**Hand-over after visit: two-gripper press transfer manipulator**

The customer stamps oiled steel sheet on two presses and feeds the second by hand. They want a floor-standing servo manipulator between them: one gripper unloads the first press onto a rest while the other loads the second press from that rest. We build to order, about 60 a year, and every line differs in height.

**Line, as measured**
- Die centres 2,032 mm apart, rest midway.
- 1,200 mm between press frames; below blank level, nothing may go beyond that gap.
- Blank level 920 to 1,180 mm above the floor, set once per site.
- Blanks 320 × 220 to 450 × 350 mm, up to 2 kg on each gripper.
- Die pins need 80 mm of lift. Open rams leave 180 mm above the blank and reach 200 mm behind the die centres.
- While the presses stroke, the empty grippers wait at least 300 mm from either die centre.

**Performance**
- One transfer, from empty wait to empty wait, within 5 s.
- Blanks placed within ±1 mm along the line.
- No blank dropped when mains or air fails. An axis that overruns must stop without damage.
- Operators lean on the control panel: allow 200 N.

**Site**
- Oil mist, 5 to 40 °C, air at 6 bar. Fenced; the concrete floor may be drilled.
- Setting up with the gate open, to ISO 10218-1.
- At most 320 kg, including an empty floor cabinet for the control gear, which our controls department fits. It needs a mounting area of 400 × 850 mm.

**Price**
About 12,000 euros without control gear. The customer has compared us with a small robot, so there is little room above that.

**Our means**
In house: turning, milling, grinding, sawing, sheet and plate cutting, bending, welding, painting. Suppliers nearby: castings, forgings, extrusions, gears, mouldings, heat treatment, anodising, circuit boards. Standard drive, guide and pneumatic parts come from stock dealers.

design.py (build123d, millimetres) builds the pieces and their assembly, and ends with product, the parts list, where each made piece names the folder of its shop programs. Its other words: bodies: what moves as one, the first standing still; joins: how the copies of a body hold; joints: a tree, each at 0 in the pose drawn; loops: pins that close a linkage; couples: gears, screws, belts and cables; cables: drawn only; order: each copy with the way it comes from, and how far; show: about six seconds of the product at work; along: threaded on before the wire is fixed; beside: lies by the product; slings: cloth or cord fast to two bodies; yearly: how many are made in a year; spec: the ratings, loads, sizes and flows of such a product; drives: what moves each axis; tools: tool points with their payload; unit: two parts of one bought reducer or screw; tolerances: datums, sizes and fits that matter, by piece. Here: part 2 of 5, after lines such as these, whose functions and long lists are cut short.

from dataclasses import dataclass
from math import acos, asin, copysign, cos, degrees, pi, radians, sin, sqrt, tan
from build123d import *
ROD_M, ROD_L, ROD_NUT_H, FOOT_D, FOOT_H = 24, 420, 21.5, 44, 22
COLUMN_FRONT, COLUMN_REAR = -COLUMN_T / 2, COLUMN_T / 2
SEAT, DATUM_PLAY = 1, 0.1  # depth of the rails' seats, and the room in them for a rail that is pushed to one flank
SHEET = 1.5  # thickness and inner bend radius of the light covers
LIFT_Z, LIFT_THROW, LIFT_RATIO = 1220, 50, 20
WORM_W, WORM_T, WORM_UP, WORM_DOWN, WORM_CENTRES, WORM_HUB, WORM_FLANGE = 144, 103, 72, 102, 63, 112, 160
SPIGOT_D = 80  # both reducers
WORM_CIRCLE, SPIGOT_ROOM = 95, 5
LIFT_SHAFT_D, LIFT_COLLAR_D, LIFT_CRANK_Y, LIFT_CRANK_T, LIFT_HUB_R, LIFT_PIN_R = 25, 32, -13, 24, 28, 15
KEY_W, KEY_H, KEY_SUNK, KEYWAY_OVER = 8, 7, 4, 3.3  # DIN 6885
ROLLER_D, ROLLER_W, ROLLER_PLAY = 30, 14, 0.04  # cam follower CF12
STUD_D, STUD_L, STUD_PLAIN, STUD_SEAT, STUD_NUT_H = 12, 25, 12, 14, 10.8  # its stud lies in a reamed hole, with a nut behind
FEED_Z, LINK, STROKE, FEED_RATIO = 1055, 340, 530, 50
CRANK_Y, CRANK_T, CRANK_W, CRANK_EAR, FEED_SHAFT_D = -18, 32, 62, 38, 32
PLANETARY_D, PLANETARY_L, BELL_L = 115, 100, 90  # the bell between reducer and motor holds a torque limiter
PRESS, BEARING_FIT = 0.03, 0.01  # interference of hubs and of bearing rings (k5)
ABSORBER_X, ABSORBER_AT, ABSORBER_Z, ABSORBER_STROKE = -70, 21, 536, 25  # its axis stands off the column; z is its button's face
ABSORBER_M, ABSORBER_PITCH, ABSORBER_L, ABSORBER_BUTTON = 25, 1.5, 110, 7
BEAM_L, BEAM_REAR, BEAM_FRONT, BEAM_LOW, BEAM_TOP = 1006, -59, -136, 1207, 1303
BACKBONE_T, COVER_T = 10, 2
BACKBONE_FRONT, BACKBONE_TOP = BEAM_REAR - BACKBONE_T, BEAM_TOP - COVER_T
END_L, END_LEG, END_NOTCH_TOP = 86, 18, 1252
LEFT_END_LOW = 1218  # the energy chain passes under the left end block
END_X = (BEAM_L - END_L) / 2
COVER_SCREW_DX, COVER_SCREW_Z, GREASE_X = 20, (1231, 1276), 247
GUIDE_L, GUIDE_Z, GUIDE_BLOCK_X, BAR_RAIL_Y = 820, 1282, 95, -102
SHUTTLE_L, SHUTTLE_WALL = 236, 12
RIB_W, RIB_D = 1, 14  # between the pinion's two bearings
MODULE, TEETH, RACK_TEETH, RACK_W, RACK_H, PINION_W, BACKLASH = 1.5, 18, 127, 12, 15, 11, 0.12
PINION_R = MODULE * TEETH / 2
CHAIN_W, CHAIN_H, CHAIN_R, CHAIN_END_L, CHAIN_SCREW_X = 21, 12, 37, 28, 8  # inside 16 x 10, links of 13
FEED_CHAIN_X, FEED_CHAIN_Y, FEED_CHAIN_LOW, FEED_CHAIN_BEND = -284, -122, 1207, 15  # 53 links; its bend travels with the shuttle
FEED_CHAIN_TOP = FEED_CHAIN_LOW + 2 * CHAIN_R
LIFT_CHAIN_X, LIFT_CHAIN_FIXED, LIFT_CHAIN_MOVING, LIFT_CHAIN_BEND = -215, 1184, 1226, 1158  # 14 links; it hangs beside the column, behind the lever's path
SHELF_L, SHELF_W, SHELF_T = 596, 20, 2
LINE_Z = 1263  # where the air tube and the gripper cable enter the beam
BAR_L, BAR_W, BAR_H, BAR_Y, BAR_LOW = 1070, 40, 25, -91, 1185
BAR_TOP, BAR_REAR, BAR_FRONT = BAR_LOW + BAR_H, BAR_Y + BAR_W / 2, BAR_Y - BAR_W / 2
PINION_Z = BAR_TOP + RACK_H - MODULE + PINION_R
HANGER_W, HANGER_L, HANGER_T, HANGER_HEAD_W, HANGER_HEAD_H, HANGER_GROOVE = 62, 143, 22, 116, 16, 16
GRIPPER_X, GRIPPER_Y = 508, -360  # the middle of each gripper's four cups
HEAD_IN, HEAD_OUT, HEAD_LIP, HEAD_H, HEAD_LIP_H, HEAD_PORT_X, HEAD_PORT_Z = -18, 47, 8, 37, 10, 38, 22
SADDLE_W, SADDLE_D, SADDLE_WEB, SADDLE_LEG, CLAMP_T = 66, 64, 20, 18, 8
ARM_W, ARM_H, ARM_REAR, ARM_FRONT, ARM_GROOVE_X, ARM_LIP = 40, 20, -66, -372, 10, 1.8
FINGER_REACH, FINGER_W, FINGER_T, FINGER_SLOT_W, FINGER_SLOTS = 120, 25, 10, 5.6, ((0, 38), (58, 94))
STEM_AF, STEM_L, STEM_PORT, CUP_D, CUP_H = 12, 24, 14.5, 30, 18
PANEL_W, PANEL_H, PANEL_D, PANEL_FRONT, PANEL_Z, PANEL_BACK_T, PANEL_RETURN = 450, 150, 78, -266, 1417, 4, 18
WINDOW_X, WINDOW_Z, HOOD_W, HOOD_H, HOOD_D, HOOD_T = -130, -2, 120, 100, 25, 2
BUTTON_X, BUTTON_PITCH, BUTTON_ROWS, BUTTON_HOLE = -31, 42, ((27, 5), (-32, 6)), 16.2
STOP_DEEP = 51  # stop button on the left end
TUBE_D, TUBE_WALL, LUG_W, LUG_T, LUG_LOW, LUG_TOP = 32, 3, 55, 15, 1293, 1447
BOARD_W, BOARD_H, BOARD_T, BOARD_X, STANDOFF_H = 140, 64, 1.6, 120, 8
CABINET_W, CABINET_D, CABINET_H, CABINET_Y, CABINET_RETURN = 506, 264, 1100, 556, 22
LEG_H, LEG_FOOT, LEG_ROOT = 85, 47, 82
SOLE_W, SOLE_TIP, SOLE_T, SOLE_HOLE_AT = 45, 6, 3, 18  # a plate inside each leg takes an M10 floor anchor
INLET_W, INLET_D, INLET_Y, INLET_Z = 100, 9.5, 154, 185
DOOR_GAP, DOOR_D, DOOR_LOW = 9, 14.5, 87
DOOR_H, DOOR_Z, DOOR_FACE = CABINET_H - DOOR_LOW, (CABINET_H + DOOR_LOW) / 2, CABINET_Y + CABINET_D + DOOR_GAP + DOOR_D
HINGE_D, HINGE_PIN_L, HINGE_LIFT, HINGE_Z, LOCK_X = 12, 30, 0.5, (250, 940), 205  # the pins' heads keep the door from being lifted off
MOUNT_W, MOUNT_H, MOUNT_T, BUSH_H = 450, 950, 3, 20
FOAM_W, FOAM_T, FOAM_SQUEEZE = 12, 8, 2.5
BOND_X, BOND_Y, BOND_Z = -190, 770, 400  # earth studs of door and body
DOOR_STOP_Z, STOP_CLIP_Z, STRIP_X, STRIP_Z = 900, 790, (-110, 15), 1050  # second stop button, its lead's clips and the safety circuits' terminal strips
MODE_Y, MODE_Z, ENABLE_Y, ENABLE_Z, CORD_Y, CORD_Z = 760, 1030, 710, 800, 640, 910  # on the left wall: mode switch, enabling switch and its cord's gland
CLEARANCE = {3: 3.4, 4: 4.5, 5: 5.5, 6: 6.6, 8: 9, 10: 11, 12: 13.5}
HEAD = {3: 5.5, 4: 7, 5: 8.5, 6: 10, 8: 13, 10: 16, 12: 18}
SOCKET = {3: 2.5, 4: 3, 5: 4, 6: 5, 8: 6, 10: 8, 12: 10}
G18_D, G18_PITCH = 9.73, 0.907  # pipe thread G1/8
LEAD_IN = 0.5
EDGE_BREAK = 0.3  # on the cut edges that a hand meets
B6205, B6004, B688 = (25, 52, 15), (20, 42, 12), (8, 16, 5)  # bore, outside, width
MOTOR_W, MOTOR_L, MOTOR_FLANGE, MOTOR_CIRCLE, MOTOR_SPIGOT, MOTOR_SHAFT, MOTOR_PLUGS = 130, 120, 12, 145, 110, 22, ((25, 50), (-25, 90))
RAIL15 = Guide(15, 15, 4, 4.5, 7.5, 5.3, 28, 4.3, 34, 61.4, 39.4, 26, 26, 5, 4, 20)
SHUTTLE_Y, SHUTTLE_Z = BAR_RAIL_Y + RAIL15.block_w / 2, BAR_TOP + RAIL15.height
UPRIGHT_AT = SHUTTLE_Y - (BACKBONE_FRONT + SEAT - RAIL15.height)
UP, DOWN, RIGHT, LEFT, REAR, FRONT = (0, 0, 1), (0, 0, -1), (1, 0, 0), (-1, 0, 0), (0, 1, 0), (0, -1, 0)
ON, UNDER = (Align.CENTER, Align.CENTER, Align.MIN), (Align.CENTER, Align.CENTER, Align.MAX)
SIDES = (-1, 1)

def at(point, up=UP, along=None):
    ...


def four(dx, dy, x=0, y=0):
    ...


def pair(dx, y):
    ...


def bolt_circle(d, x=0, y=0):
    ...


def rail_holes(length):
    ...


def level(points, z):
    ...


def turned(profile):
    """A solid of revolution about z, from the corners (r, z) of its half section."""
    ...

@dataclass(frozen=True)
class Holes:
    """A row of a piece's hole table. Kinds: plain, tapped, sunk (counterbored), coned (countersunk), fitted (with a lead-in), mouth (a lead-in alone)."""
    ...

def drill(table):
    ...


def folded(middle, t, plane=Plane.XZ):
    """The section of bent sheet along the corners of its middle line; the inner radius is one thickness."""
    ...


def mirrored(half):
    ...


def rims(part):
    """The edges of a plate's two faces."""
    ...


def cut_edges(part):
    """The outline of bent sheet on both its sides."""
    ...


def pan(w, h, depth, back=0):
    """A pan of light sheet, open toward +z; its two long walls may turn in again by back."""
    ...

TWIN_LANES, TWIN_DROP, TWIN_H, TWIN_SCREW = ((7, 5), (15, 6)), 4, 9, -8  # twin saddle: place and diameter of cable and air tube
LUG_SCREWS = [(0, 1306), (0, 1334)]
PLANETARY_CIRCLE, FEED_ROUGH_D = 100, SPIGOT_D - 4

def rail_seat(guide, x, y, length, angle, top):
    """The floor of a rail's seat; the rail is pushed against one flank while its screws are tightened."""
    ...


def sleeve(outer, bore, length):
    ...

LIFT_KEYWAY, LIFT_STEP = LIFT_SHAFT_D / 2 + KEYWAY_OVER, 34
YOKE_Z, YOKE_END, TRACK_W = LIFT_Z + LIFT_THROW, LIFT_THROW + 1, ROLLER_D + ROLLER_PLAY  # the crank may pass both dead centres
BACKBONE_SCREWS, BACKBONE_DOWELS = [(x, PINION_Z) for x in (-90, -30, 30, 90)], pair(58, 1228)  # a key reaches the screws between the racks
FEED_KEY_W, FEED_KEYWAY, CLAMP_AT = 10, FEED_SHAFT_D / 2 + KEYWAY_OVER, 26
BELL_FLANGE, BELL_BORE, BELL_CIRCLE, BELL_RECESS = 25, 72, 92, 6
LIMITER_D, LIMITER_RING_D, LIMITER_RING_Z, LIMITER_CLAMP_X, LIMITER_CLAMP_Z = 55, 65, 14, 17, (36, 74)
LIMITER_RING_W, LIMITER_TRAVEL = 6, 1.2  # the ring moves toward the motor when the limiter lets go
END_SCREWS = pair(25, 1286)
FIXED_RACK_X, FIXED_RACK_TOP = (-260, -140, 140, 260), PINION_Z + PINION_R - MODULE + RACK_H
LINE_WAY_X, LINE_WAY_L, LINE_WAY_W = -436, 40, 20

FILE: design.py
LINE_CLAMP_X, LINE_CLAMP_Z = -360, LINE_Z - (TWIN_LANES[0][0] + TWIN_LANES[1][0]) / 2
BACKBONE_HOLES = {
    "rail screws": Holes("tapped", 4, [(x, GUIDE_Z, BACKBONE_T - SEAT) for x in rail_holes(GUIDE_L)], BACKBONE_T - SEAT),
    "carriage screws": Holes("coned", 8, level(BACKBONE_SCREWS, BACKBONE_T), BACKBONE_T),
    "way to grease the lift follower": Holes("plain", 7, [(0, YOKE_Z, BACKBONE_T)], BACKBONE_T),
    "dowels": Holes("fitted", 8, level(BACKBONE_DOWELS, BACKBONE_T), BACKBONE_T),
    "rack screws": Holes("plain", CLEARANCE[5], [(x, FIXED_RACK_TOP - RACK_W / 2, BACKBONE_T) for x in FIXED_RACK_X], BACKBONE_T),
    "end block screws": Holes("plain", CLEARANCE[8], [(s * END_X + x, z, BACKBONE_T) for s in SIDES for x, z in END_SCREWS], BACKBONE_T),
    "line clamp": Holes("tapped", 4, [(LINE_CLAMP_X, LINE_CLAMP_Z + TWIN_SCREW, BACKBONE_T)], BACKBONE_T),
    "chain screws": Holes("tapped", 3, [(LIFT_CHAIN_X, LIFT_CHAIN_MOVING + s * CHAIN_SCREW_X, BACKBONE_T) for s in SIDES], BACKBONE_T),
}


def backbone_blank():
    with BuildSketch() as blank:
        with Locations((0, BEAM_LOW)):
            Rectangle(BEAM_L, BACKBONE_TOP - BEAM_LOW, align=(Align.CENTER, Align.MIN))
        with Locations((LINE_WAY_X, LINE_Z)):
            SlotOverall(LINE_WAY_L, LINE_WAY_W, mode=Mode.SUBTRACT)
    return blank.sketch


def backbone_seat():
    return rail_seat(RAIL15, 0, GUIDE_Z, GUIDE_L, 0, BACKBONE_T)


def make_backbone():
    with BuildPart() as backbone:
        extrude(backbone_blank(), amount=BACKBONE_T)
        chamfer(rims(backbone), EDGE_BREAK)
        extrude(backbone_seat(), amount=SEAT, mode=Mode.SUBTRACT)
        drill(BACKBONE_HOLES)
    return backbone.part


END_D, END_EDGE = BACKBONE_FRONT - BEAM_FRONT - COVER_T, 2
COVER_SCREWS = [p for z in COVER_SCREW_Z for p in pair(COVER_SCREW_DX, z)]
LINE_ROOM_L, LINE_ROOM_D, LINE_ROOM_H = 42, 60, 16
HOOK_T, HOOK_LEG, HOOK_SCREW_DROP, HOOK_SCREW_Y = 3, 18.5, 12, 5  # the feed chain's bracket
HOOK_TOP = FEED_CHAIN_TOP + CHAIN_H / 2 + HOOK_T
HOOK_SCREWS = Holes("tapped", 4, [(END_L / 2, HOOK_TOP - HOOK_SCREW_DROP, BACKBONE_FRONT - FEED_CHAIN_Y + s * HOOK_SCREW_Y) for s in SIDES], 8.5, LEFT, blind=True)


def end_block_holes(side):
    return {
        "cover screws": Holes("tapped", 5, level(COVER_SCREWS, END_D), 10, blind=True),
        "backbone screws": Holes("tapped", 8, level(END_SCREWS, 0), 18, UP, blind=True),
        "accessory hole": Holes("tapped", 6, [(side * END_L / 2, LINE_Z, 7)], 12, (-side, 0, 0), blind=True),
    }


def end_block_section(low):
    """Seen along the beam: the bar passes under it."""
    leg, top = END_D - END_LEG, BACKBONE_TOP
    with BuildSketch(Plane.YZ.offset(-END_L / 2)) as section:
        Polygon((END_NOTCH_TOP, 0), (top, 0), (top, END_D - END_EDGE), (top - END_EDGE, END_D), (low, END_D), (low, leg), (END_NOTCH_TOP, leg), align=None)
    return section.sketch


def make_right_end_block():
    with BuildPart() as block:
        extrude(end_block_section(BEAM_LOW), amount=END_L, dir=RIGHT)
        drill(end_block_holes(1))
    return block.part


def line_room():
    with BuildSketch(Plane.YZ.offset(END_L / 2 - LINE_ROOM_L)) as floor:
        with Locations((LINE_Z, LINE_ROOM_D)):
            RectangleRounded(LINE_ROOM_H, LINE_ROOM_D + 10, 6.5, align=(Align.CENTER, Align.MAX))
    return floor.sketch


def make_left_end_block():
    with BuildPart() as block:
        extrude(end_block_section(LEFT_END_LOW), amount=END_L, dir=RIGHT)
        extrude(line_room(), amount=LINE_ROOM_L, mode=Mode.SUBTRACT)
        drill(end_block_holes(-1) | {"bracket screws": HOOK_SCREWS})
    return block.part


# The bracket's z points down from its top, and its x along the beam from the end block's face
HOOK_REACH = FEED_CHAIN_X + END_X - END_L / 2
HOOK_MIDDLE = [(HOOK_REACH + CHAIN_END_L / 2 + 2, HOOK_T / 2), (HOOK_T / 2, HOOK_T / 2), (HOOK_T / 2, HOOK_LEG)]
HOOK_HOLES = {
    "chain screws": Holes("plain", CLEARANCE[3], [(HOOK_REACH + s * CHAIN_SCREW_X, 0, 0) for s in SIDES], HOOK_T, UP),
    "end block screws": Holes("plain", CLEARANCE[4], [(HOOK_T, s * HOOK_SCREW_Y, HOOK_SCREW_DROP) for s in SIDES], HOOK_T, LEFT),
}


def make_chain_bracket():
    with BuildPart() as bracket:
        extrude(folded(HOOK_MIDDLE, HOOK_T), amount=CHAIN_W / 2, both=True)
        drill(HOOK_HOLES)
    return bracket.part


# The cover's z runs to the rear from its face, and its x to the left
# The shuttle's four blocks are greased through it; racks and pinion get theirs from the bar's rack, with the bar run out
BEAM_NIPPLE_Y = BACKBONE_FRONT + SEAT - RAIL15.nipple_h
COVER_MIDDLE = [(BEAM_LOW, COVER_T / 2), (BEAM_TOP - COVER_T / 2, COVER_T / 2), (BEAM_TOP - COVER_T / 2, BEAM_REAR - BEAM_FRONT)]
COVER_HOLES = {
    "screws": Holes("plain", 6, [(s * END_X + x, z, 0) for s in SIDES for x, z in COVER_SCREWS], COVER_T, UP),
    "grease holes": Holes("plain", 10, [(s * GREASE_X, z, 0) for s in SIDES for z in COVER_SCREW_Z], COVER_T, UP),
    "way to grease the lift follower": Holes("plain", 10, [(0, YOKE_Z, 0)], COVER_T, UP),
}
COVER_TOP_HOLE = Holes("plain", 10, [(GREASE_X, BEAM_TOP, BEAM_NIPPLE_Y - BEAM_FRONT)], COVER_T, FRONT)  # to the left beam block, which lies behind the chain


def make_beam_cover():
    with BuildPart() as cover:
        extrude(folded(COVER_MIDDLE, COVER_T, Plane.YZ), amount=BEAM_L / 2, both=True)
        chamfer(cut_edges(cover), EDGE_BREAK)
        drill(COVER_HOLES | {"top": COVER_TOP_HOLE})
        chamfer(cover.edges().filter_by(lambda edge: edge.is_closed), EDGE_BREAK)
    return cover.part


# ---------------------------------------------------------------- Telescopic guide

SHUTTLE_H, AXLE_AT, CHAIN_ROOM = GUIDE_Z + RAIL15.block_w / 2 - SHUTTLE_Z, PINION_Z - SHUTTLE_Z, 128
UPRIGHT_FACE = UPRIGHT_AT + SHUTTLE_WALL
SHUTTLE_HOLES = {
    "beam block screws": Holes("plain", CLEARANCE[4], level([p for s in SIDES for p in four(RAIL15.along / 2, RAIL15.across / 2, s * GUIDE_BLOCK_X, GUIDE_Z - SHUTTLE_Z)], UPRIGHT_FACE), SHUTTLE_WALL),
    "axle": Holes("fitted", B688[0], [(0, AXLE_AT, UPRIGHT_FACE)], UPRIGHT_FACE),
    "bar block screws": Holes("plain", CLEARANCE[4], [(x, 0, z) for s in SIDES for x, z in four(RAIL15.along / 2, RAIL15.across / 2, s * GUIDE_BLOCK_X, RAIL15.block_w / 2)], SHUTTLE_WALL, REAR),
}


def shuttle_blank():
    with BuildSketch() as blank:
        Rectangle(SHUTTLE_L, SHUTTLE_H, align=(Align.CENTER, Align.MIN))
        with Locations((0, AXLE_AT)):
            Circle(9)
        fillet(blank.vertices().filter_by(lambda v: abs(v.Y) < 0.01 and abs(v.X) < 10), 8.5)
    return blank.sketch


def make_shuttle():
    with BuildPart() as shuttle:
        extrude(shuttle_blank(), amount=RAIL15.block_w)
        for z in (UPRIGHT_FACE, UPRIGHT_AT - RAIL15.block_w):
            with Locations((0, SHUTTLE_WALL, z)):
                Box(SHUTTLE_L, SHUTTLE_H, RAIL15.block_w, align=(Align.CENTER, Align.MIN, Align.MIN), mode=Mode.SUBTRACT)
        with Locations((0, 0, UPRIGHT_FACE)):
            Box(CHAIN_ROOM, 3 * SHUTTLE_WALL, RAIL15.block_w, align=ON, mode=Mode.SUBTRACT)
        drill(SHUTTLE_HOLES)
    return shuttle.part


PRESSURE_ANGLE, PINION_BORE = radians(20), B688[1] - BEARING_FIT


def bearing_seats(bore, width):
    """A seat from each face; the rib between them keeps the wheel on its bearings."""
    return {"rear": Holes("plain", bore, [(0, 0, 0)], B688[2], UP, blind=True), "front": Holes("plain", bore, [(0, 0, width)], width - B688[2] - RIB_W, blind=True)}


def make_pinion():
    base, root, tip = PINION_R * cos(PRESSURE_ANGLE), PINION_R - 1.25 * MODULE, PINION_R + MODULE

    def flank(r, side, middle):
        roll = acos(min(base / r, 1))
        half = (pi * MODULE / 2 - BACKLASH) / (2 * PINION_R) + tan(PRESSURE_ANGLE) - PRESSURE_ANGLE - tan(roll) + roll
        return r * cos(middle + side * half), r * sin(middle + side * half)

    with BuildPart() as pinion:
        with BuildSketch():
            with BuildLine():
                for k in range(TEETH):
                    middle = 2 * pi * k / TEETH
                    for side in SIDES:
                        Line(flank(root, side, middle), flank(base, side, middle))
                        Spline(*[flank(base + (tip - base) * (i / 4) ** 2, side, middle) for i in range(5)])
                    RadiusArc(flank(tip, -1, middle), flank(tip, 1, middle), -tip)
                    RadiusArc(flank(root, 1, middle), flank(root, -1, middle + 2 * pi / TEETH), -root)
            make_face()
            Circle(RIB_D / 2, mode=Mode.SUBTRACT)
        extrude(amount=PINION_W)
        drill(bearing_seats(PINION_BORE, PINION_W))
    return pinion.part


RACK_L = round((RACK_TEETH - 1) * pi * MODULE + pi * MODULE, 1)
BAR_RACK_X = (-250, -90, 90, 250)
FIXED_RACK_HOLES = {"screws": Holes("tapped", 5, [(x, RACK_W / 2, RACK_W) for x in FIXED_RACK_X], RACK_W)}
BAR_RACK_HOLES = {"screws": Holes("tapped", 4, [(x, 0, RACK_W / 2) for x in BAR_RACK_X], 6.2, REAR, blind=True)}


def rack(table):
    gap = pi * MODULE / 2 + BACKLASH
    with BuildPart() as bar:
        with BuildSketch():
            Rectangle(RACK_L, RACK_H, align=(Align.CENTER, Align.MIN))
            half = [(gap / 2 + h * MODULE * tan(PRESSURE_ANGLE), RACK_H + (h - 1) * MODULE) for h in (-1.25, 1)]
            with GridLocations(pi * MODULE, 1, RACK_TEETH, 1):
                Polygon(*mirrored(half), align=None, mode=Mode.SUBTRACT)
        extrude(amount=RACK_W)
        drill(table)
    return bar.part


def make_fixed_rack():
    return rack(FIXED_RACK_HOLES)


def make_bar_rack():
    return rack(BAR_RACK_HOLES)


# ---------------------------------------------------------------- Feed bar and grippers

HANGER_Y = BAR_FRONT + HANGER_T
HANGER_SCREW_X, HANGER_DOWEL_X = 49, 24
SADDLE_SCREWS, SPLITTER_X = four(11, 10), -312
EJECTOR_L, EJECTOR_H, EJECTOR_SCREWS, ELBOW_AT, ELBOW_SIDE, ELBOW_DROP, ELBOW_DEEP = 55, 31, (20, 44), 62, 6, 10, 8  # along it from the head's face
NOSE_D, NOSE_L, ORING_BORE, ORING_CORD = 10, 8, 7.5, 1.5  # the ejector plugs into the head
BAR_GRIP_X, SHELF_SCREW_X, SHELF_SCREW_Z = (-200, -72, 72, 200, 325), (-250, -120, 120, 250), 5
BAR_WAY_D = 10  # for the ejectors' air tubes and cables
BAR_HOLES = {
    "rail screws": Holes("tapped", 4, [(x, BAR_RAIL_Y - BAR_Y, BAR_H) for x in rail_holes(GUIDE_L)], 8, blind=True),
    "saddle screws": Holes("plain", CLEARANCE[6], [(s * GRIPPER_X + x, y, BAR_H) for s in SIDES for x, y in SADDLE_SCREWS], BAR_H),
    "line ways": Holes("plain", BAR_WAY_D, level(four(GRIPPER_X + HEAD_IN - ELBOW_AT, ELBOW_SIDE), BAR_H), BAR_H),
    "ejector screws": Holes("tapped", 4, [(s * (GRIPPER_X + HEAD_IN - x), 0, BAR_H) for s in SIDES for x in EJECTOR_SCREWS], 10.5, blind=True),
    "rack screws": Holes("sunk", 4, [(x, (BAR_W - RACK_W) / 2, 0) for x in BAR_RACK_X], BAR_H, UP, seat=5),
    "hanger screws": Holes("tapped", 8, level(pair(HANGER_SCREW_X, (HANGER_T - BAR_W) / 2), 0), 16.5, UP, blind=True),
    "hanger dowels": Holes("fitted", 6, level(pair(HANGER_DOWEL_X, (HANGER_T - BAR_W) / 2), 0), 9, UP, blind=True),
    "grip screws": Holes("tapped", 4, [(x, TWIN_SCREW, 0) for x in BAR_GRIP_X], 8.5, UP, blind=True),
    "splitter screw": Holes("tapped", 5, [(SPLITTER_X, -10, 0)], 10, UP, blind=True),
    "shelf screws": Holes("tapped", 4, [(x, -BAR_W / 2, SHELF_SCREW_Z) for x in SHELF_SCREW_X], 9.5, REAR, blind=True),
}


def make_feed_bar():
    with BuildPart() as bar:
        Box(BAR_L, BAR_W, BAR_H, align=ON)
        chamfer(rims(bar), EDGE_BREAK)
        drill(BAR_HOLES)
        mouths = (BAR_WAY_D, BAR_HOLES["rack screws"].mouth)
        chamfer([edge for edge in rims(bar) if edge.is_closed and round(2 * edge.radius, 2) in mouths], EDGE_BREAK)
    return bar.part


# The shelf's y runs to the front from the bar's face, and its z down from the chain's underside
SHELF_TOP = FEED_CHAIN_LOW - CHAIN_H / 2
SHELF_HOLES = {
    "bar screws": Holes("plain", CLEARANCE[4], [(x, SHELF_T, SHELF_TOP - BAR_LOW - SHELF_SCREW_Z) for x in SHELF_SCREW_X], SHELF_T, FRONT),
    "chain screws": Holes("plain", CLEARANCE[3], [(FEED_CHAIN_X + s * CHAIN_SCREW_X, BAR_FRONT - FEED_CHAIN_Y, 0) for s in SIDES], SHELF_T, UP),
}


def make_chain_shelf():
    """An angle, on which the feed chain's lower run lies."""
    with BuildPart() as shelf:
        with BuildSketch(Plane.YZ):
            Polygon((0, 0), (SHELF_W, 0), (SHELF_W, SHELF_T), (SHELF_T, SHELF_T), (SHELF_T, SHELF_W), (0, SHELF_W), align=None)
        extrude(amount=SHELF_L / 2, both=True)
        drill(SHELF_HOLES)
    return shelf.part


GROOVE_TOP, GROOVE_R = FEED_Z + 2 * LIFT_THROW + 2 - BAR_LOW, 0.8  # round floor corners keep the quench from cracking it
HANGER_HOLES = {
    "screws": Holes("plain", CLEARANCE[8], [(s * HANGER_SCREW_X, 0, HANGER_T / 2) for s in SIDES], HANGER_HEAD_H, FRONT),
    "dowels": Holes("fitted", 6, [(s * HANGER_DOWEL_X, 0, HANGER_T / 2) for s in SIDES], 9, FRONT, blind=True),
}


def hanger_blank():
    with BuildSketch() as blank:
        Rectangle(HANGER_W, HANGER_L, align=(Align.CENTER, Align.MAX))
        fillet(blank.vertices().group_by(Axis.Y)[0], 13)
        Rectangle(HANGER_HEAD_W, HANGER_HEAD_H, align=(Align.CENTER, Align.MAX))
        fillet(blank.vertices().filter_by(lambda v: abs(v.Y + HANGER_HEAD_H) < 0.01 and abs(v.X) < HANGER_W / 2 + 1), 10.5)
    return blank.sketch


def hanger_groove(width):
    with BuildSketch(Plane.XY.offset(HANGER_GROOVE)) as floor:
        SlotCenterPoint((0, (GROOVE_TOP - HANGER_L - 2) / 2), (0, GROOVE_TOP), width)
    return floor.sketch


def make_hanger():
    with BuildPart() as hanger:
        extrude(hanger_blank(), amount=HANGER_T)
        extrude(hanger_groove(TRACK_W), amount=HANGER_GROOVE, dir=DOWN, mode=Mode.SUBTRACT)  # the lever's follower runs here
        floor = hanger.faces().filter_by(Plane.XY).sort_by(Axis.Z)[1]
        fillet(floor.edges() - floor.edges().group_by(Axis.Y)[0], GROOVE_R)
        drill(HANGER_HOLES)
    return hanger.part


HEAD_HOLES = {
    "saddle screws": Holes("tapped", 6, level(SADDLE_SCREWS, 0), 14, UP, blind=True),
    "outlet": Holes("tapped", G18_D, [(HEAD_PORT_X, 0, 0)], 8, UP, blind=True, fine=G18_PITCH),
    "outlet way": Holes("plain", 6, [(HEAD_PORT_X, 0, 0)], HEAD_PORT_Z + 4, UP, blind=True),
    "ejector port": Holes("fitted", NOSE_D, [(HEAD_IN, 0, HEAD_PORT_Z)], NOSE_L + 1, RIGHT, blind=True),
    "room for the reamer": Holes("plain", NOSE_D - 0.3, [(HEAD_IN, 0, HEAD_PORT_Z)], NOSE_L + 2, RIGHT, blind=True),
    "vacuum way": Holes("plain", 6, [(HEAD_IN, 0, HEAD_PORT_Z)], HEAD_PORT_X - HEAD_IN, RIGHT, blind=True),
    "sensor holes": Holes("tapped", 5, [(HEAD_OUT + HEAD_LIP, s * 10, HEAD_H - HEAD_LIP_H / 2) for s in SIDES], 8, LEFT, blind=True),
}


def make_bar_head():
    """The vacuum passes through it from the ejector to the gripper's tube."""
    with BuildPart() as head:
        with BuildSketch(Plane.XZ):
            lip, under = HEAD_OUT + HEAD_LIP, HEAD_H - HEAD_LIP_H
            Polygon((HEAD_IN, 0), (HEAD_OUT, 0), (HEAD_OUT, under), (lip, under), (lip, HEAD_H), (HEAD_IN, HEAD_H), align=None)
        extrude(amount=BAR_W / 2, both=True)
        drill(HEAD_HOLES)
    return head.part


SADDLE_Y, SADDLE_GROOVE = BAR_REAR - SADDLE_D / 2, ARM_W + 0.2
CLAMP_SCREWS = four(26.5, 22)
SADDLE_HOLES = {
    "bar screws": Holes("sunk", 6, [(x, y + BAR_Y - SADDLE_Y, 0) for x, y in SADDLE_SCREWS], SADDLE_WEB, UP, seat=7),
    "clamp screws": Holes("tapped", 6, level(CLAMP_SCREWS, -SADDLE_LEG), 17, UP, blind=True),
}
CLAMP_HOLES = {"screws": Holes("plain", CLEARANCE[6], level(CLAMP_SCREWS, 0), CLAMP_T, UP)}


def make_saddle():
    with BuildPart() as saddle:
        with Locations((0, 0, -SADDLE_LEG)):
            Box(SADDLE_W, SADDLE_D, SADDLE_WEB + SADDLE_LEG, align=ON)
            Box(SADDLE_GROOVE, SADDLE_D, SADDLE_LEG, align=ON, mode=Mode.SUBTRACT)
        drill(SADDLE_HOLES)
    return saddle.part


def clamp_blank():
    with BuildSketch() as blank:
        RectangleRounded(SADDLE_W, SADDLE_D, 3)
    return blank.sketch


def make_clamp_plate():
    with BuildPart() as plate:
        extrude(clamp_blank(), amount=CLAMP_T)
        drill(CLAMP_HOLES)
    return plate.part


def arm_section():
    """Aluminium profile 20 x 40, slot 6."""
    groove = mirrored([(2.6, -6.5), (5.5, -3.6), (5.5, -ARM_LIP), (3.1, -ARM_LIP), (3.1, 0)])
    with BuildSketch() as section:
        RectangleRounded(ARM_W, ARM_H, 1.5)
        mouths = [Location((x, s * ARM_H / 2), 90 - s * 90) for x in (-ARM_GROOVE_X, ARM_GROOVE_X) for s in SIDES]
        with Locations(*mouths, *[Location((s * ARM_W / 2, 0), -s * 90) for s in SIDES]):
            Polygon(*groove, align=None, mode=Mode.SUBTRACT)
        with Locations(*pair(ARM_GROOVE_X, 0)):
            Circle(2.1, mode=Mode.SUBTRACT)
        Polygon(*mirrored([(2.8, -8.2), (2.8, -5.4), (5.4, -2.8), (5.4, 2.8), (2.8, 5.4), (2.8, 8.2)]), align=None, mode=Mode.SUBTRACT)
    return section.sketch


def make_gripper_arm():
    with BuildPart() as arm:
        extrude(arm_section(), amount=ARM_REAR - ARM_FRONT)
        chamfer(rims(arm), EDGE_BREAK)
    return arm.part


FINGER_HOLES = {"stem screw": Holes("coned", 5, [(FINGER_REACH, 0, FINGER_T)], FINGER_T)}


def finger_blank():
    with BuildSketch() as blank:
        Rectangle(FINGER_REACH + FINGER_W / 2, FINGER_W, align=(Align.MIN, Align.CENTER))
        fillet(blank.vertices().group_by(Axis.X)[-1], 4)
        Circle(FINGER_W / 2)
    return blank.sketch


def finger_slots():
    with BuildSketch() as slots:
        for start, end in FINGER_SLOTS:
            SlotCenterPoint(((start + end) / 2, 0), (end, 0), FINGER_SLOT_W)
    return slots.sketch


def make_finger():
    with BuildPart() as finger:
        extrude(finger_blank(), amount=FINGER_T)
        extrude(finger_slots(), amount=FINGER_T, mode=Mode.SUBTRACT)
        drill(FINGER_HOLES)
    return finger.part


STEM_HOLES = {
    "finger screw": Holes("tapped", 5, [(0, 0, 0)], 7.5, blind=True),
    "cup": Holes("tapped", 5, [(0, 0, -STEM_L)], 5.5, UP, blind=True),
    "vacuum way": Holes("plain", 4.2, [(0, 0, -STEM_L)], STEM_L - STEM_PORT + 2.6, UP, blind=True),
    "tube port": Holes("tapped", 5, [(-STEM_AF / 2, 0, -STEM_PORT)], 4, RIGHT, blind=True),
}


def make_cup_stem():
    with BuildPart() as stem:
        with BuildSketch():
            RegularPolygon(STEM_AF / 2, 6, major_radius=False, rotation=30)
        extrude(amount=-STEM_L)
        drill(STEM_HOLES)
    return stem.part


# ---------------------------------------------------------------- Operator box

# The shell's z runs to the rear from its face, and its x to the left
BUTTONS = [(BUTTON_X + k * BUTTON_PITCH, z) for z, count in BUTTON_ROWS for k in range(count)]
PANEL_SCREWS = four(190, PANEL_H / 2 - 11) + [(0, s * (PANEL_H / 2 - 11)) for s in SIDES]
SCREEN_POSTS, BOARD_POSTS = four(37.5, 30), four(BOARD_W / 2 - 5, BOARD_H / 2 - 5)
SHELL_HOLES = {
    "buttons": Holes("plain", BUTTON_HOLE, [(-x, z, 0) for x, z in BUTTONS], SHEET, UP),
    "stop button": Holes("plain", BUTTON_HOLE, [(PANEL_W / 2, 0, STOP_DEEP)], SHEET, LEFT),
    "clinch nuts": Holes("plain", 5.4, level(PANEL_SCREWS, PANEL_D - SHEET), SHEET, UP),
}
BACK_PANEL_HOLES = {
    "shell screws": Holes("plain", 5, level(PANEL_SCREWS, 0), PANEL_BACK_T, UP),
    "screen screws": Holes("plain", 4.5, [(WINDOW_X + x, WINDOW_Z + z, 0) for x, z in SCREEN_POSTS], PANEL_BACK_T, UP),
    "standoffs": Holes("tapped", 3, [(BOARD_X + x, z, PANEL_BACK_T) for x, z in BOARD_POSTS], PANEL_BACK_T),
}

LUG_HOLES = {"screws": Holes("sunk", 8, level(LUG_SCREWS, 0), LUG_T, UP, seat=8.5)}
TUBE_HOLE, TUBE_L = TUBE_D + 0.3, COLUMN_REAR + LUG_T - PANEL_FRONT - PANEL_D


def panel_window():
    with BuildSketch() as window:
        with Locations((-WINDOW_X, WINDOW_Z)):
            RectangleRounded(HOOD_W - 2 * HOOD_T, HOOD_H - 2 * HOOD_T, HOOD_T)
    return window.sketch


def make_panel_shell():
    with BuildPart() as shell:
        add(pan(PANEL_W, PANEL_H, PANEL_D, PANEL_RETURN))
        chamfer([edge for edge in cut_edges(shell) if edge.length > PANEL_RETURN], EDGE_BREAK)
        extrude(panel_window(), amount=SHEET, mode=Mode.SUBTRACT)
        window = shell.faces().sort_by(Axis.Z)[0].inner_wires()[0].edges()
        chamfer(window, EDGE_BREAK)
        drill(SHELL_HOLES)
    return shell.part


def make_screen_hood():
    with BuildPart() as hood:
        with BuildSketch():
            RectangleRounded(HOOD_W, HOOD_H, 2 * HOOD_T)
            RectangleRounded(HOOD_W - 2 * HOOD_T, HOOD_H - 2 * HOOD_T, HOOD_T, mode=Mode.SUBTRACT)
        extrude(amount=HOOD_D)
    return hood.part


def panel_back_blank():
    with BuildSketch() as blank:
        RectangleRounded(PANEL_W, PANEL_H, 2)
        Circle(TUBE_HOLE / 2, mode=Mode.SUBTRACT)
    return blank.sketch


def make_panel_back():
    with BuildPart() as back:
        extrude(panel_back_blank(), amount=PANEL_BACK_T)
        chamfer(rims(back), EDGE_BREAK)
        drill(BACK_PANEL_HOLES)
    return back.part


def make_panel_arm():
    return sleeve(TUBE_D, TUBE_D - 2 * TUBE_WALL, TUBE_L)


def lug_blank():
    with BuildSketch() as blank:
        with Locations((0, LUG_LOW)):
            Rectangle(LUG_W, LUG_TOP - LUG_LOW, align=(Align.CENTER, Align.MIN))
        fillet(blank.vertices(), 10)
        with Locations((0, PANEL_Z)):
            Circle(TUBE_HOLE / 2, mode=Mode.SUBTRACT)
    return blank.sketch


def make_panel_lug():
    with BuildPart() as lug:
        extrude(lug_blank(), amount=LUG_T)
        drill(LUG_HOLES)
    return lug.part


BOARD_HOLES = {"screws": Holes("plain", 3.2, level(BOARD_POSTS, BOARD_T), BOARD_T)}
BUTTON_PLUGS = [(-38 + 18 * k, copysign(25, z)) for z, count in BUTTON_ROWS for k in range(count)]
MAIN_PLUG, SCREEN_PLUG, PLUG_H = (-60, 0), (-46, 10), 7
STOP_PLUG, STOP_PLUG_H = (-45.5, -10), 11  # a locking JST VH, the only one of its series in the box, so that no other lead fits it


def make_panel_board():
    with BuildPart() as board:
        Box(BOARD_W, BOARD_H, BOARD_T, align=ON)
        drill(BOARD_HOLES)
    return board.part


# ---------------------------------------------------------------- Cabinet: the enclosure, without its controller

# The body's z runs to the rear from its face, and its x to the left
CABINET_MIDDLE = [((CABINET_W - SHEET) / 2, SHEET / 2), ((CABINET_W - SHEET) / 2, CABINET_D - SHEET / 2), (CABINET_W / 2 - CABINET_RETURN, CABINET_D - SHEET / 2)]
DECK_W, DECK_FLANGE_W, DECK_RELIEF = CABINET_W - 2 * SHEET, CABINET_W - 2 * CABINET_RETURN - 1, 1.5
DECK_MIDDLE = [(SHEET, SHEET / 2), (CABINET_D - SHEET / 2, SHEET / 2), (CABINET_D - SHEET / 2, CABINET_RETURN)]
MOUNT_SCREWS = four(MOUNT_W / 2 - 30, MOUNT_H / 2 - 30)
STRIP_L, STRIP_W, STRIP_H, STRIP_POLES, STRIP_PITCH = 119, 19, 15.5, 12, 10
STRIP_SCREWS = pair((STRIP_POLES / 2 - 1) * STRIP_PITCH, 0)
MOUNT_HOLES = {
    "screws": Holes("plain", 11, level(MOUNT_SCREWS, MOUNT_T), MOUNT_T),
    "terminal strip": Holes("tapped", 3, [(hole - x, STRIP_Z - DOOR_Z, MOUNT_T) for x in STRIP_X for hole, _ in STRIP_SCREWS], MOUNT_T),
}
DOOR_HOLES = {"stop button": Holes("plain", BUTTON_HOLE, [(BOND_X, DOOR_STOP_Z - DOOR_Z, 0)], SHEET, UP)}
LOCK_D, LOCK_FLAT = 19, 16
MODE_HOLE, MODE_NOTCH_W, MODE_NOTCH, GLAND_HOLE = 22.3, 3.2, 12.95, 16.2  # IEC 60947-5-1 panel hole with its notch; M16 gland


def arch(width):
    """The cut-out between two legs of a wall of that width."""
    return mirrored([(width / 2 - LEG_ROOT, LEG_H), (width / 2 - LEG_FOOT, 0)])


def left_wall_holes():
    """By depth and height, for the mode switch and the gland."""
    with BuildSketch() as holes:
        with Locations((MODE_Y - CABINET_Y, MODE_Z)):
            Circle(MODE_HOLE / 2)
            Rectangle(MODE_NOTCH_W, MODE_NOTCH, align=(Align.CENTER, Align.MIN))
        with Locations((CORD_Y - CABINET_Y, CORD_Z)):
            Circle(GLAND_HOLE / 2)
    return holes.sketch


def make_cabinet_body():
    with BuildPart() as body:
        extrude(folded(mirrored(CABINET_MIDDLE), SHEET), amount=CABINET_H, dir=REAR)
        with BuildSketch():
            Polygon(*arch(CABINET_W), align=None)
        extrude(amount=SHEET, both=True, mode=Mode.SUBTRACT)
        with BuildSketch(Plane((0, 0, CABINET_D / 2), UP, LEFT)):
            Polygon(*arch(CABINET_D), align=None)
        extrude(amount=CABINET_W, both=True, mode=Mode.SUBTRACT)
        with Locations((-CABINET_W / 2, INLET_Z, INLET_Y)):
            Box(4 * SHEET, INLET_W, INLET_W, mode=Mode.SUBTRACT)
        chamfer(cut_edges(body), EDGE_BREAK)
        extrude(Plane((CABINET_W / 2, 0, 0), UP, LEFT) * left_wall_holes(), amount=SHEET, mode=Mode.SUBTRACT)
    return body.part


# The holder's z points down from its top, and its x away from the wall
HOLDER_W, HOLDER_L, HOLDER_LEG, HOLDER_T, HOLDER_AT, HOLDER_HOLE, HOLDER_SLOT, HOLDER_CORNER = 64, 70, 30, 2, 38, 44, 12, 6
HOLDER_MIDDLE = [(HOLDER_L, HOLDER_T / 2), (HOLDER_T / 2, HOLDER_T / 2), (HOLDER_T / 2, HOLDER_LEG)]


def holder_blank(start):
    """The shelf from its free end back to start, with a keyhole whose slot passes the cord."""
    with BuildSketch() as blank:
        with Locations((start, 0)):
            Rectangle(HOLDER_L - start, HOLDER_W, align=(Align.MIN, Align.CENTER))
        fillet(blank.vertices().group_by(Axis.X)[-1], HOLDER_CORNER)
        with Locations((HOLDER_AT, 0)):
            Circle(HOLDER_HOLE / 2, mode=Mode.SUBTRACT)
            Rectangle(HOLDER_L, HOLDER_SLOT, align=(Align.MIN, Align.CENTER), mode=Mode.SUBTRACT)
    return blank.sketch


def make_switch_holder():
    with BuildPart() as holder:
        extrude(folded(HOLDER_MIDDLE, HOLDER_T), amount=HOLDER_W / 2, both=True)
        extrude(holder_blank(0), amount=HOLDER_LEG, mode=Mode.INTERSECT)
    return holder.part


def sole_blank():
    with BuildSketch() as blank:
        Polygon((0, 0), (SOLE_W, 0), (SOLE_W, SOLE_TIP), (SOLE_TIP, SOLE_W), (0, SOLE_W), align=None)
        fillet(blank.vertices().sort_by_distance((0, 0, 0))[0], 2)
        with Locations((SOLE_HOLE_AT, SOLE_HOLE_AT)):
            Circle(CLEARANCE[10] / 2, mode=Mode.SUBTRACT)
    return blank.sketch


def make_cabinet_foot():
    with BuildPart() as foot:
        extrude(sole_blank(), amount=SOLE_T)
    return foot.part


def deck_blank():
    """The flat part of roof and floor, up to the flange's bend."""
    end = CABINET_D - 2 * SHEET
    with BuildSketch() as blank:
        with Locations((0, SHEET)):
            Rectangle(DECK_W, end - SHEET, align=(Align.CENTER, Align.MIN))
        fillet(blank.vertices().group_by(Axis.Y)[0], SHEET)
        with Locations(*pair((DECK_FLANGE_W + DECK_RELIEF) / 2, end)):
            Rectangle(DECK_RELIEF, 2 * DECK_RELIEF, mode=Mode.SUBTRACT)
    return blank.sketch


def make_cabinet_deck():
    with BuildPart() as deck:
        extrude(deck_blank(), amount=SHEET)
        extrude(folded(DECK_MIDDLE, SHEET, Plane.YZ), amount=DECK_FLANGE_W / 2, both=True)
    return deck.part


RIM_X, RIM_Y = (CABINET_W + SHEET) / 2 - CABINET_RETURN, (CABINET_H - LEG_H + SHEET) / 2 - CABINET_RETURN
RIM_H, RIM_Z = DOOR_GAP + DOOR_D - SHEET - FOAM_T + FOAM_SQUEEZE, (CABINET_H + LEG_H) / 2
RIM_MIDDLE = [(-RIM_X - SHEET / 2, SHEET / 2), (RIM_X, SHEET / 2), (RIM_X, 2 * RIM_Y)]


def make_seal_rim():
    """Two of these frame the opening, and press their edge into the door's foam."""
    with BuildPart() as rim:
        extrude(folded(RIM_MIDDLE, SHEET), amount=RIM_H, dir=REAR)
    return rim.part


def make_inlet_pan():
    """It is sold blank: the installer punches it for the glands of the supply and of the manipulator's cables."""
    return pan(INLET_W + 2 * SHEET, INLET_W + 2 * SHEET, INLET_D)


def lock_hole():
    with BuildSketch() as hole:
        with Locations((LOCK_X, 0)):
            Circle(LOCK_D / 2 + 0.15)
            Rectangle(2 * LOCK_D, LOCK_FLAT + 0.3, mode=Mode.INTERSECT)
    return hole.sketch


def make_cabinet_door():
    with BuildPart() as door:
        add(pan(CABINET_W, DOOR_H, DOOR_D))
        chamfer([edge for edge in cut_edges(door) if edge.length > DOOR_D / 2], EDGE_BREAK)
        extrude(lock_hole(), amount=SHEET, mode=Mode.SUBTRACT)
        drill(DOOR_HOLES)
    return door.part


def mount_blank():
    with BuildSketch() as blank:
        RectangleRounded(MOUNT_W, MOUNT_H, 5)
    return blank.sketch


def make_mounting_plate():
    with BuildPart() as plate:
        extrude(mount_blank(), amount=MOUNT_T)
        drill(MOUNT_HOLES)
    return plate.part


# ---------------------------------------------------------------- Bought: fasteners and bearings

def socketed(profile, af, top, deep):
    with BuildPart() as screw:
        add(turned(profile))
        with BuildSketch(Plane.XY.offset(top)):
            RegularPolygon(af / 2, 6, major_radius=False)
        extrude(amount=-deep, mode=Mode.SUBTRACT)
    return screw.part


def shank(m, length):
    tip = min(0.12 * m, 0.6)
    return [(0, -length), (m / 2 - tip, -length), (m / 2, tip - length)]


def make_cap_screw(m, length):
    r = HEAD[m] / 2
    return socketed([*shank(m, length), (m / 2, 0), (r, 0), (r, 0.9 * m), (r - 0.1 * m, m), (0, m)], SOCKET[m], m, 0.55 * m)


def make_button_screw(m, length):
    r, h = 0.95 * m, 0.55 * m
    return socketed([*shank(m, length), (m / 2, 0), (r, 0), (r, 0.15 * h), (0.9 * r, 0.4 * h), (0.7 * r, 0.75 * h), (0.42 * r, h), (0, h)], 0.6 * m, h, 0.3 * m)


def make_countersunk_screw(m, length):
    return socketed([*shank(m, length), (m / 2, -0.62 * m), (1.12 * m, 0), (0, 0)], 0.6 * m, 0, 0.4 * m)


def make_rod():
    return turned([*shank(ROD_M, ROD_L), (ROD_M / 2, 0), (0, 0)])


def make_nut(m, af, high):
    edge, corner = 0.06 * af, af / sqrt(3)
    with BuildPart() as nut:
        with BuildSketch():
            RegularPolygon(af / 2, 6, major_radius=False)
        extrude(amount=high)
        edge = min(edge, high / 4)
        add(turned([(m / 2, 0), (af / 2, 0), (corner + 0.1, edge), (corner + 0.1, high - edge), (af / 2, high), (m / 2, high)]), mode=Mode.INTERSECT)
    return nut.part


def make_nylon_nut():
    """M3, ISO 10511."""
    with BuildPart() as nut:
        add(make_nut(3, 5.5, 2.4))
        add(turned([(1.5, 2.4), (2.6, 2.4), (2.2, 4), (1.5, 4)]))
    return nut.part


def make_lock_nut(m, outer, face, high):
    """Slotted nut DIN 981."""
    with BuildPart() as nut:
        add(turned([(m / 2, 0), (face / 2, 0), (outer / 2, 1.7), (outer / 2, high), (m / 2, high)]))
        with PolarLocations(outer / 2, 4):
            Box(4, m / 5, high, align=ON, mode=Mode.SUBTRACT)
    return nut.part


def make_dowel(d, length):
    r, end = d / 2, d / 10
    return turned([(0, 0), (r - end, 0), (r, end), (r, length - end), (r - end, length), (0, length)])


def make_key(length):
    with BuildPart() as key:
        with BuildSketch():
            SlotOverall(length, KEY_W)
        extrude(amount=KEY_H)
    return key.part


def make_inner_ring(bore, outer, width):
    return sleeve(bore + 0.32 * (outer - bore), bore, width)


def make_outer_ring(bore, outer, width):
    """With its balls and sunk seals."""
    lip, land, r = bore / 2 + 0.16 * (outer - bore) + 0.05, outer / 2 - 0.16 * (outer - bore), outer / 2
    return turned([(lip, 0.3), (land, 0.3), (land, 0), (r - 0.3, 0), (r, 0.3), (r, width - 0.3), (r - 0.3, width), (land, width), (land, width - 0.3), (lip, width - 0.3)])


def make_cam_follower():
    r, top = ROLLER_D / 2, ROLLER_W + 0.6
    return socketed([*shank(STUD_D, STUD_L), (STUD_D / 2, 0), (10.5, 0), (10.5, 0.6), (r - 0.6, 0.6), (r, 1.2), (r, top - 0.6), (r - 0.6, top), (10.5, top), (10.5, top + 0.6), (0, top + 0.6)], 6, top + 0.6, 6)


AXLE_L = 35


def make_axle():
    """Low-head shoulder screw; z = 0 is under its head."""
    return socketed([*shank(6, AXLE_L + 9), (3, -AXLE_L), (4, -AXLE_L), (4, 0), (5.3, 0), (5.3, 2), (0, 2)], 4, 2, 3)


def make_shock_absorber():  # body and rod as one solid
    """Along z from its button's face; the button bottoms on the threaded body."""
    r, body = ABSORBER_M / 2, ABSORBER_BUTTON + ABSORBER_STROKE
    return turned([(0, 0), (9, 0), (10, 1), (10, ABSORBER_BUTTON), (4, ABSORBER_BUTTON), (4, body), (r - 1, body), (r, body + 1), (r, body + ABSORBER_L - 1), (r - 1, body + ABSORBER_L), (0, body + ABSORBER_L)])


def make_grease_nipple():
    """DIN 71412 A, M6."""
    deep, top = 5.5, 10.5
    with BuildPart() as nipple:
        with BuildSketch():
            RegularPolygon(3.5, 6, major_radius=False, rotation=30)
        extrude(amount=3)
        add(turned([*shank(6, deep), (3, 3), (2.45, 4.4), (2.45, 5.8), (3.25, 6.8), (3.25, 7.9), (1.6, top), (0, top)]))
        with Locations((0, 0, top)):
            Cylinder(1, 1, mode=Mode.SUBTRACT)
            with Locations((0, 0, -0.9)):
                Sphere(0.9)  # the ball that closes it
        with Locations((0, 0, -deep)):
            Cylinder(1.25, deep + 3, align=ON, mode=Mode.SUBTRACT)
    return nipple.part


def make_elbow_nipple():
    """Its head points to +x."""
    with BuildPart() as nipple:
        Box(6, 6, 8, align=ON)
        Cylinder(2, 4, align=UNDER)
        with Locations(at((3, 0, 5), RIGHT)):
            add(turned([(0, 0), (1.7, 0), (1.7, 2), (2.3, 3), (2.3, 4), (1.2, 6), (0, 6)]))
    return nipple.part


def make_slot_nut():
    with BuildPart() as nut:
        with BuildSketch(Plane.XZ):
            Polygon(*mirrored([(3.3, -3.6), (5, -1.9), (5, 0), (2.95, 0), (2.95, 1.2)]), align=None)
        extrude(amount=5, both=True)
        Cylinder(2.5, 10, mode=Mode.SUBTRACT)
    return nut.part


def make_clinch_nut():
    return turned([(2, -0.9), (2.7, -0.9), (2.7, 0), (3.95, 0), (3.95, 2), (2, 2)])


def make_standoff():
    with BuildPart() as standoff:
        with BuildSketch():
            RegularPolygon(2.75, 6, major_radius=False)
        extrude(amount=STANDOFF_H)
        Cylinder(1.5, 4, align=UNDER)
        with Locations((0, 0, STANDOFF_H)):
            Cylinder(1.5, 6, align=UNDER, mode=Mode.SUBTRACT)
    return standoff.part


# ---------------------------------------------------------------- Bought: guides

def rail_section(guide, play):
    w, waist, h = guide.rail_w / 2 + play, 0.365 * guide.rail_w + play, guide.rail_h
    with BuildSketch(Plane.YZ) as section:
        Polygon(*mirrored([(w, 0), (w, 0.45 * h), (waist, 0.58 * h), (waist, 0.68 * h), (w, 0.8 * h), (w, 0.95 * h + play), (w - 0.05 * h, h + play)]), align=None)
    return section.sketch


def make_rail(guide, length):
    with BuildPart() as rail:
        extrude(rail_section(guide, 0), amount=length / 2, both=True)
        with Locations(*[(x, 0, guide.rail_h) for x in rail_holes(length)]):
            CounterBoreHole(guide.hole / 2, guide.head / 2, guide.sink)
    return rail.part


def rail_screws(place, guide, length):
    return [place * Pos(x, 0, guide.rail_h - guide.sink) for x in rail_holes(length)]


def block_holes(guide):
    return Holes("tapped", guide.screw, level(four(guide.along / 2, guide.across / 2), guide.height), guide.thread)


def nipple_hole(guide):
    return Holes("tapped", guide.nipple, [(guide.block_l / 2, 0, guide.nipple_h)], guide.nipple + 1.5, LEFT)


def make_block(guide):
    with BuildPart() as block:
        with Locations((0, 0, guide.gap)):
            Box(guide.steel_l, guide.block_w, guide.height - guide.gap, align=ON)
            chamfer(block.edges().filter_by(Axis.X).group_by(Axis.Z)[-1], 0.5)
            Box(guide.block_l, guide.block_w - 1, guide.height - guide.gap - 1.2, align=ON)  # end caps with wipers
        extrude(rail_section(guide, 0.15), amount=guide.block_l / 2, both=True, mode=Mode.SUBTRACT)
        drill({"screws": block_holes(guide), "nipple": nipple_hole(guide)})
    return block.part


# ---------------------------------------------------------------- Bought: motors and reducers

MOTOR_HOLES = Holes("plain", CLEARANCE[8], level(bolt_circle(MOTOR_CIRCLE), -MOTOR_FLANGE), MOTOR_FLANGE, UP)
MOTOR_SHAFT_L, MOTOR_NOTCH, ENCODER_D, ENCODER_L, PLUG_DROP, PLUG_L = 55, 21, 86, 30, 83, 30


def make_motor():
    """Stator housing with brake, encoder cap and two angled plugs; the shaft points to +z."""
    with BuildPart() as motor:
        with BuildSketch():
            RectangleRounded(MOTOR_W, MOTOR_W, 5)
        extrude(amount=-MOTOR_L)
        with Locations(*level(four(MOTOR_W / 2, MOTOR_W / 2), -MOTOR_FLANGE)):
            Box(2 * MOTOR_NOTCH, 2 * MOTOR_NOTCH, MOTOR_L, align=UNDER, mode=Mode.SUBTRACT)
        with Locations((0, 0, -MOTOR_L)):
            Cylinder(ENCODER_D / 2, ENCODER_L, align=UNDER)
        fillet(motor.edges().sort_by(Axis.Z)[0], 3)
        Cylinder(MOTOR_SPIGOT / 2 - 0.02, 4, align=ON)
        for x, back in MOTOR_PLUGS:
            with Locations(at((x, -MOTOR_W / 2, -back), FRONT)):
                Cylinder(13, PLUG_DROP - MOTOR_W / 2 + 13, align=ON)
            with Locations((x, -PLUG_DROP, -back)):
                Cylinder(10, PLUG_L, align=ON)
        add(turned([(0, 4), (12.6, 4), (12.6, -22), (38, -22), (38, -102), (10.1, -102), (10.1, -135), (0, -135)]), mode=Mode.SUBTRACT)
        drill({"screws": MOTOR_HOLES})
    return motor.part


def motor_shaft(play):
    with BuildPart() as shaft:
        Cylinder(MOTOR_SHAFT / 2 + play, MOTOR_SHAFT_L + 10 * play, align=ON)
        with Locations((0, 0, 12 - 100 * play)):
            Box(6 + 2 * play, MOTOR_SHAFT / 2 + 2.5 + play, 40 + 100 * play, align=(Align.CENTER, Align.MIN, Align.MIN))  # key
    return shaft.part


def make_motor_rotor():
    with BuildPart() as rotor:
        add(turned([(0, 6), (12.5, 6), (12.5, -22.2), (37.4, -22.2), (37.4, -101.8), (10, -101.8), (10, -134), (0, -134)]))
        add(motor_shaft(0))
    return rotor.part


# The worm reducer's z is its output axis and points to the front; its input lies along +x
WORM_PAD, WORM_D, WHEEL_D, WHEEL_W, WORM_HUB_D = 14, 34, 91.6, 24, 45
WORM_INPUT = at((WORM_FLANGE, -WORM_CENTRES, 0), LEFT, UP)
WORM_HOLES = {
    "housing screws": Holes("tapped", 8, level(bolt_circle(WORM_CIRCLE), WORM_T / 2), 16),
    "motor screws": Holes("tapped", 8, [(WORM_FLANGE, y - WORM_CENTRES, z) for y, z in bolt_circle(MOTOR_CIRCLE)], WORM_PAD, LEFT),
    "top feet": Holes("plain", 8.5, [(x, WORM_UP, z) for x, z in four(50, 42.5)], 10, FRONT),
    "side feet": Holes("plain", 8.5, [(WORM_W / 2, 45, s * 42.5) for s in SIDES], 10, LEFT),
}


def worm_body(play):
    """The worm, along the motor's axis from its flange."""
    return turned([(0, 6 - play), (WORM_D / 2 + play, 6 - play), (WORM_D / 2 + play, WORM_FLANGE + 55 + play), (0, WORM_FLANGE + 55 + play)])


def wheel_body(play):
    hub, rim, face = WORM_HUB_D / 2 + play, WHEEL_D / 2 + 10 * play, WHEEL_W / 2 + play
    return turned([(0, -WORM_HUB / 2), (hub, -WORM_HUB / 2), (hub, -face), (rim, -face), (rim, face), (hub, face), (hub, WORM_HUB / 2), (0, WORM_HUB / 2)])


def make_worm_reducer():
    with BuildPart() as case:
        with BuildSketch():
            with Locations((0, (WORM_UP - WORM_DOWN) / 2)):
                RectangleRounded(WORM_W, WORM_UP + WORM_DOWN, 8)
        extrude(amount=WORM_T / 2, both=True)
        with BuildSketch(Plane.XY.offset(-WORM_T / 2)):  # recess between the rim and the output boss
            RectangleRounded(WORM_W - 24, 2 * WORM_UP - 24, 6)
            Circle(55, mode=Mode.SUBTRACT)
        extrude(amount=20, mode=Mode.SUBTRACT)
        Cylinder(SPIGOT_D / 2 - 0.02, WORM_T + 7)
        with Locations(WORM_INPUT):
            Box(MOTOR_W + 8, MOTOR_W + 8, WORM_PAD, align=ON)
            Cylinder(48, WORM_FLANGE - WORM_W / 2 - 12, align=ON)
            Cylinder(36, WORM_FLANGE - WORM_W / 2 + 1, align=ON)
            Cylinder(MOTOR_SPIGOT / 2, 6, align=ON, mode=Mode.SUBTRACT)
            add(worm_body(0.1), mode=Mode.SUBTRACT)
        add(wheel_body(0.1), mode=Mode.SUBTRACT)
        drill(WORM_HOLES)
    return case.part


def make_worm():
    with BuildPart() as worm:
        add(worm_body(0))
        add(motor_shaft(0.02) + Pos(0, 0, -6) * motor_shaft(0.02), mode=Mode.SUBTRACT)
    return worm.part


def make_worm_wheel():
    with BuildPart() as wheel:
        add(wheel_body(0))
        Cylinder(LIFT_SHAFT_D / 2, WORM_HUB, mode=Mode.SUBTRACT)
        Box(KEY_W, LIFT_KEYWAY, WORM_HUB, align=(Align.CENTER, Align.MAX, Align.CENTER), mode=Mode.SUBTRACT)
    return wheel.part


# The planetary reducer's z points to the front from its mounting face
CARRIER_END, INPUT_TIP, INPUT_SHOULDER = -60, MOTOR_SHAFT_L + 2, BELL_L - 6  # the last two from the motor's flange
PLANETARY_HOLES = {
    "column screws": Holes("tapped", 10, level(bolt_circle(PLANETARY_CIRCLE), 0), 18),
    "bell screws": Holes("tapped", 8, level(bolt_circle(BELL_CIRCLE), -PLANETARY_L), 18, UP),
}


def sun_body(play):
    """Input shaft and sun wheel, from the motor's flange."""
    r, end = MOTOR_SHAFT / 2, BELL_L + PLANETARY_L + CARRIER_END - 0.2 + 4 * play
    return turned([(0, INPUT_TIP), (r - LEAD_IN, INPUT_TIP), (r, INPUT_TIP + LEAD_IN), (r, INPUT_SHOULDER), (12.5 + play, INPUT_SHOULDER), (12.5 + play, end), (0, end)])


def carrier_body(play):
    collar = COLUMN_REAR - CRANK_Y
    return turned([(0, CARRIER_END), (42 + play, CARRIER_END), (42 + play, -25 + play), (20 + play, -25 + play), (20 + play, collar), (FEED_SHAFT_D / 2, collar),
                   (FEED_SHAFT_D / 2, collar + CRANK_T - 2), (FEED_SHAFT_D / 2 - 1, collar + CRANK_T - 1), (0, collar + CRANK_T - 1)])


def make_planetary_reducer():
    r, pilot, end = PLANETARY_D / 2, BELL_BORE / 2 - 0.02, -PLANETARY_L
    with BuildPart() as case:
        add(turned([(0, 6), (SPIGOT_D / 2 - 1, 6), (SPIGOT_D / 2 - 0.02, 5), (SPIGOT_D / 2 - 0.02, 0), (r, 0), (r, -45), (r - 1, -46), (r, -47), (r, end),
                    (pilot, end), (pilot, end - 3.5), (pilot - LEAD_IN, end - 4), (0, end - 4)]))
        with Locations((0, 0, end - BELL_L)):
            add(sun_body(0.1), mode=Mode.SUBTRACT)
        add(carrier_body(0.1), mode=Mode.SUBTRACT)
        drill(PLANETARY_HOLES)
    return case.part


def make_planetary_input():
    with BuildPart() as sun:
        add(sun_body(0))
        with Locations((0, 0, INPUT_TIP + 2)):
            Box(6, MOTOR_SHAFT / 2 + 2.5, 22, align=(Align.CENTER, Align.MIN, Align.MIN))  # key
    return sun.part


def make_torque_limiter():  # both hubs, the balls and their spring as one solid
    """From the motor's flange. When it lets go, its ring moves off the proximity switch; it engages again only after whole turns of the motor."""
    r, ring, start = LIMITER_D / 2, LIMITER_RING_D / 2, 7
    rear, front = [LIMITER_RING_Z + s * LIMITER_RING_W / 2 for s in SIDES]
    with BuildPart() as limiter:
        add(turned([(0, start), (r, start), (r, rear), (ring, rear), (ring, front), (r, front), (r, MOTOR_SHAFT_L - 5), (r - 4, MOTOR_SHAFT_L - 5), (r - 4, INPUT_SHOULDER), (0, INPUT_SHOULDER)]))
        Cylinder(MOTOR_SHAFT / 2 + 0.01, BELL_L, align=ON, mode=Mode.SUBTRACT)
        Box(6.04, MOTOR_SHAFT / 2 + 2.8, BELL_L, align=(Align.CENTER, Align.MIN, Align.MIN), mode=Mode.SUBTRACT)
        with Locations(*[at((LIMITER_CLAMP_X, -8, along), FRONT) for along in LIMITER_CLAMP_Z]):  # each hub's clamp screw
            Cylinder(4.75, r, align=ON, mode=Mode.SUBTRACT)
            add(socketed([(0, 0), (HEAD[5] / 2, 0), (HEAD[5] / 2, 5), (0, 5)], SOCKET[5], 5, 3))
    return limiter.part


def make_planetary_output():
    with BuildPart() as carrier:
        add(carrier_body(0))
        with BuildSketch(Plane((0, 0, COLUMN_REAR - CRANK_Y + CRANK_T / 2 - 1), UP, FRONT)):
            SlotOverall(28, FEED_KEY_W)
        extrude(amount=FEED_SHAFT_D / 2 + 3)  # key
    return carrier.part


# ---------------------------------------------------------------- Bought: air and vacuum

def make_cup_fitting():
    with BuildPart() as fitting:
        with BuildSketch():
            RegularPolygon(4, 6, major_radius=False)
        extrude(amount=-3)
        add(turned([(0, 4.5), (2.5, 4.5), (2.5, 0), (3.5, 0), (3.5, -5.5), (4.2, -5.5), (3.5, -7.5), (3.5, -8), (0, -8)]))
        Cylinder(1.25, 20, mode=Mode.SUBTRACT)
    return fitting.part


def make_cup():
    """Its fold and lip give 5, for unequal dies or a double blank."""
    outside = [(5.7, -3), (5.7, -7), (12.5, -9), (12.5, -10.2), (8, -12.5), (CUP_D / 2, 0.6 - CUP_H), (CUP_D / 2, -CUP_H)]
    inside = [(CUP_D / 2 - 1.2, -CUP_H), (6.2, -12.5), (10.8, -9.6), (3.5, -8), (3.5, -7.5), (4.2, -5.5), (3.5, -5.5), (3.5, -3)]
    return turned(outside + inside)


BARB_L, FITTING_L = 10, 19
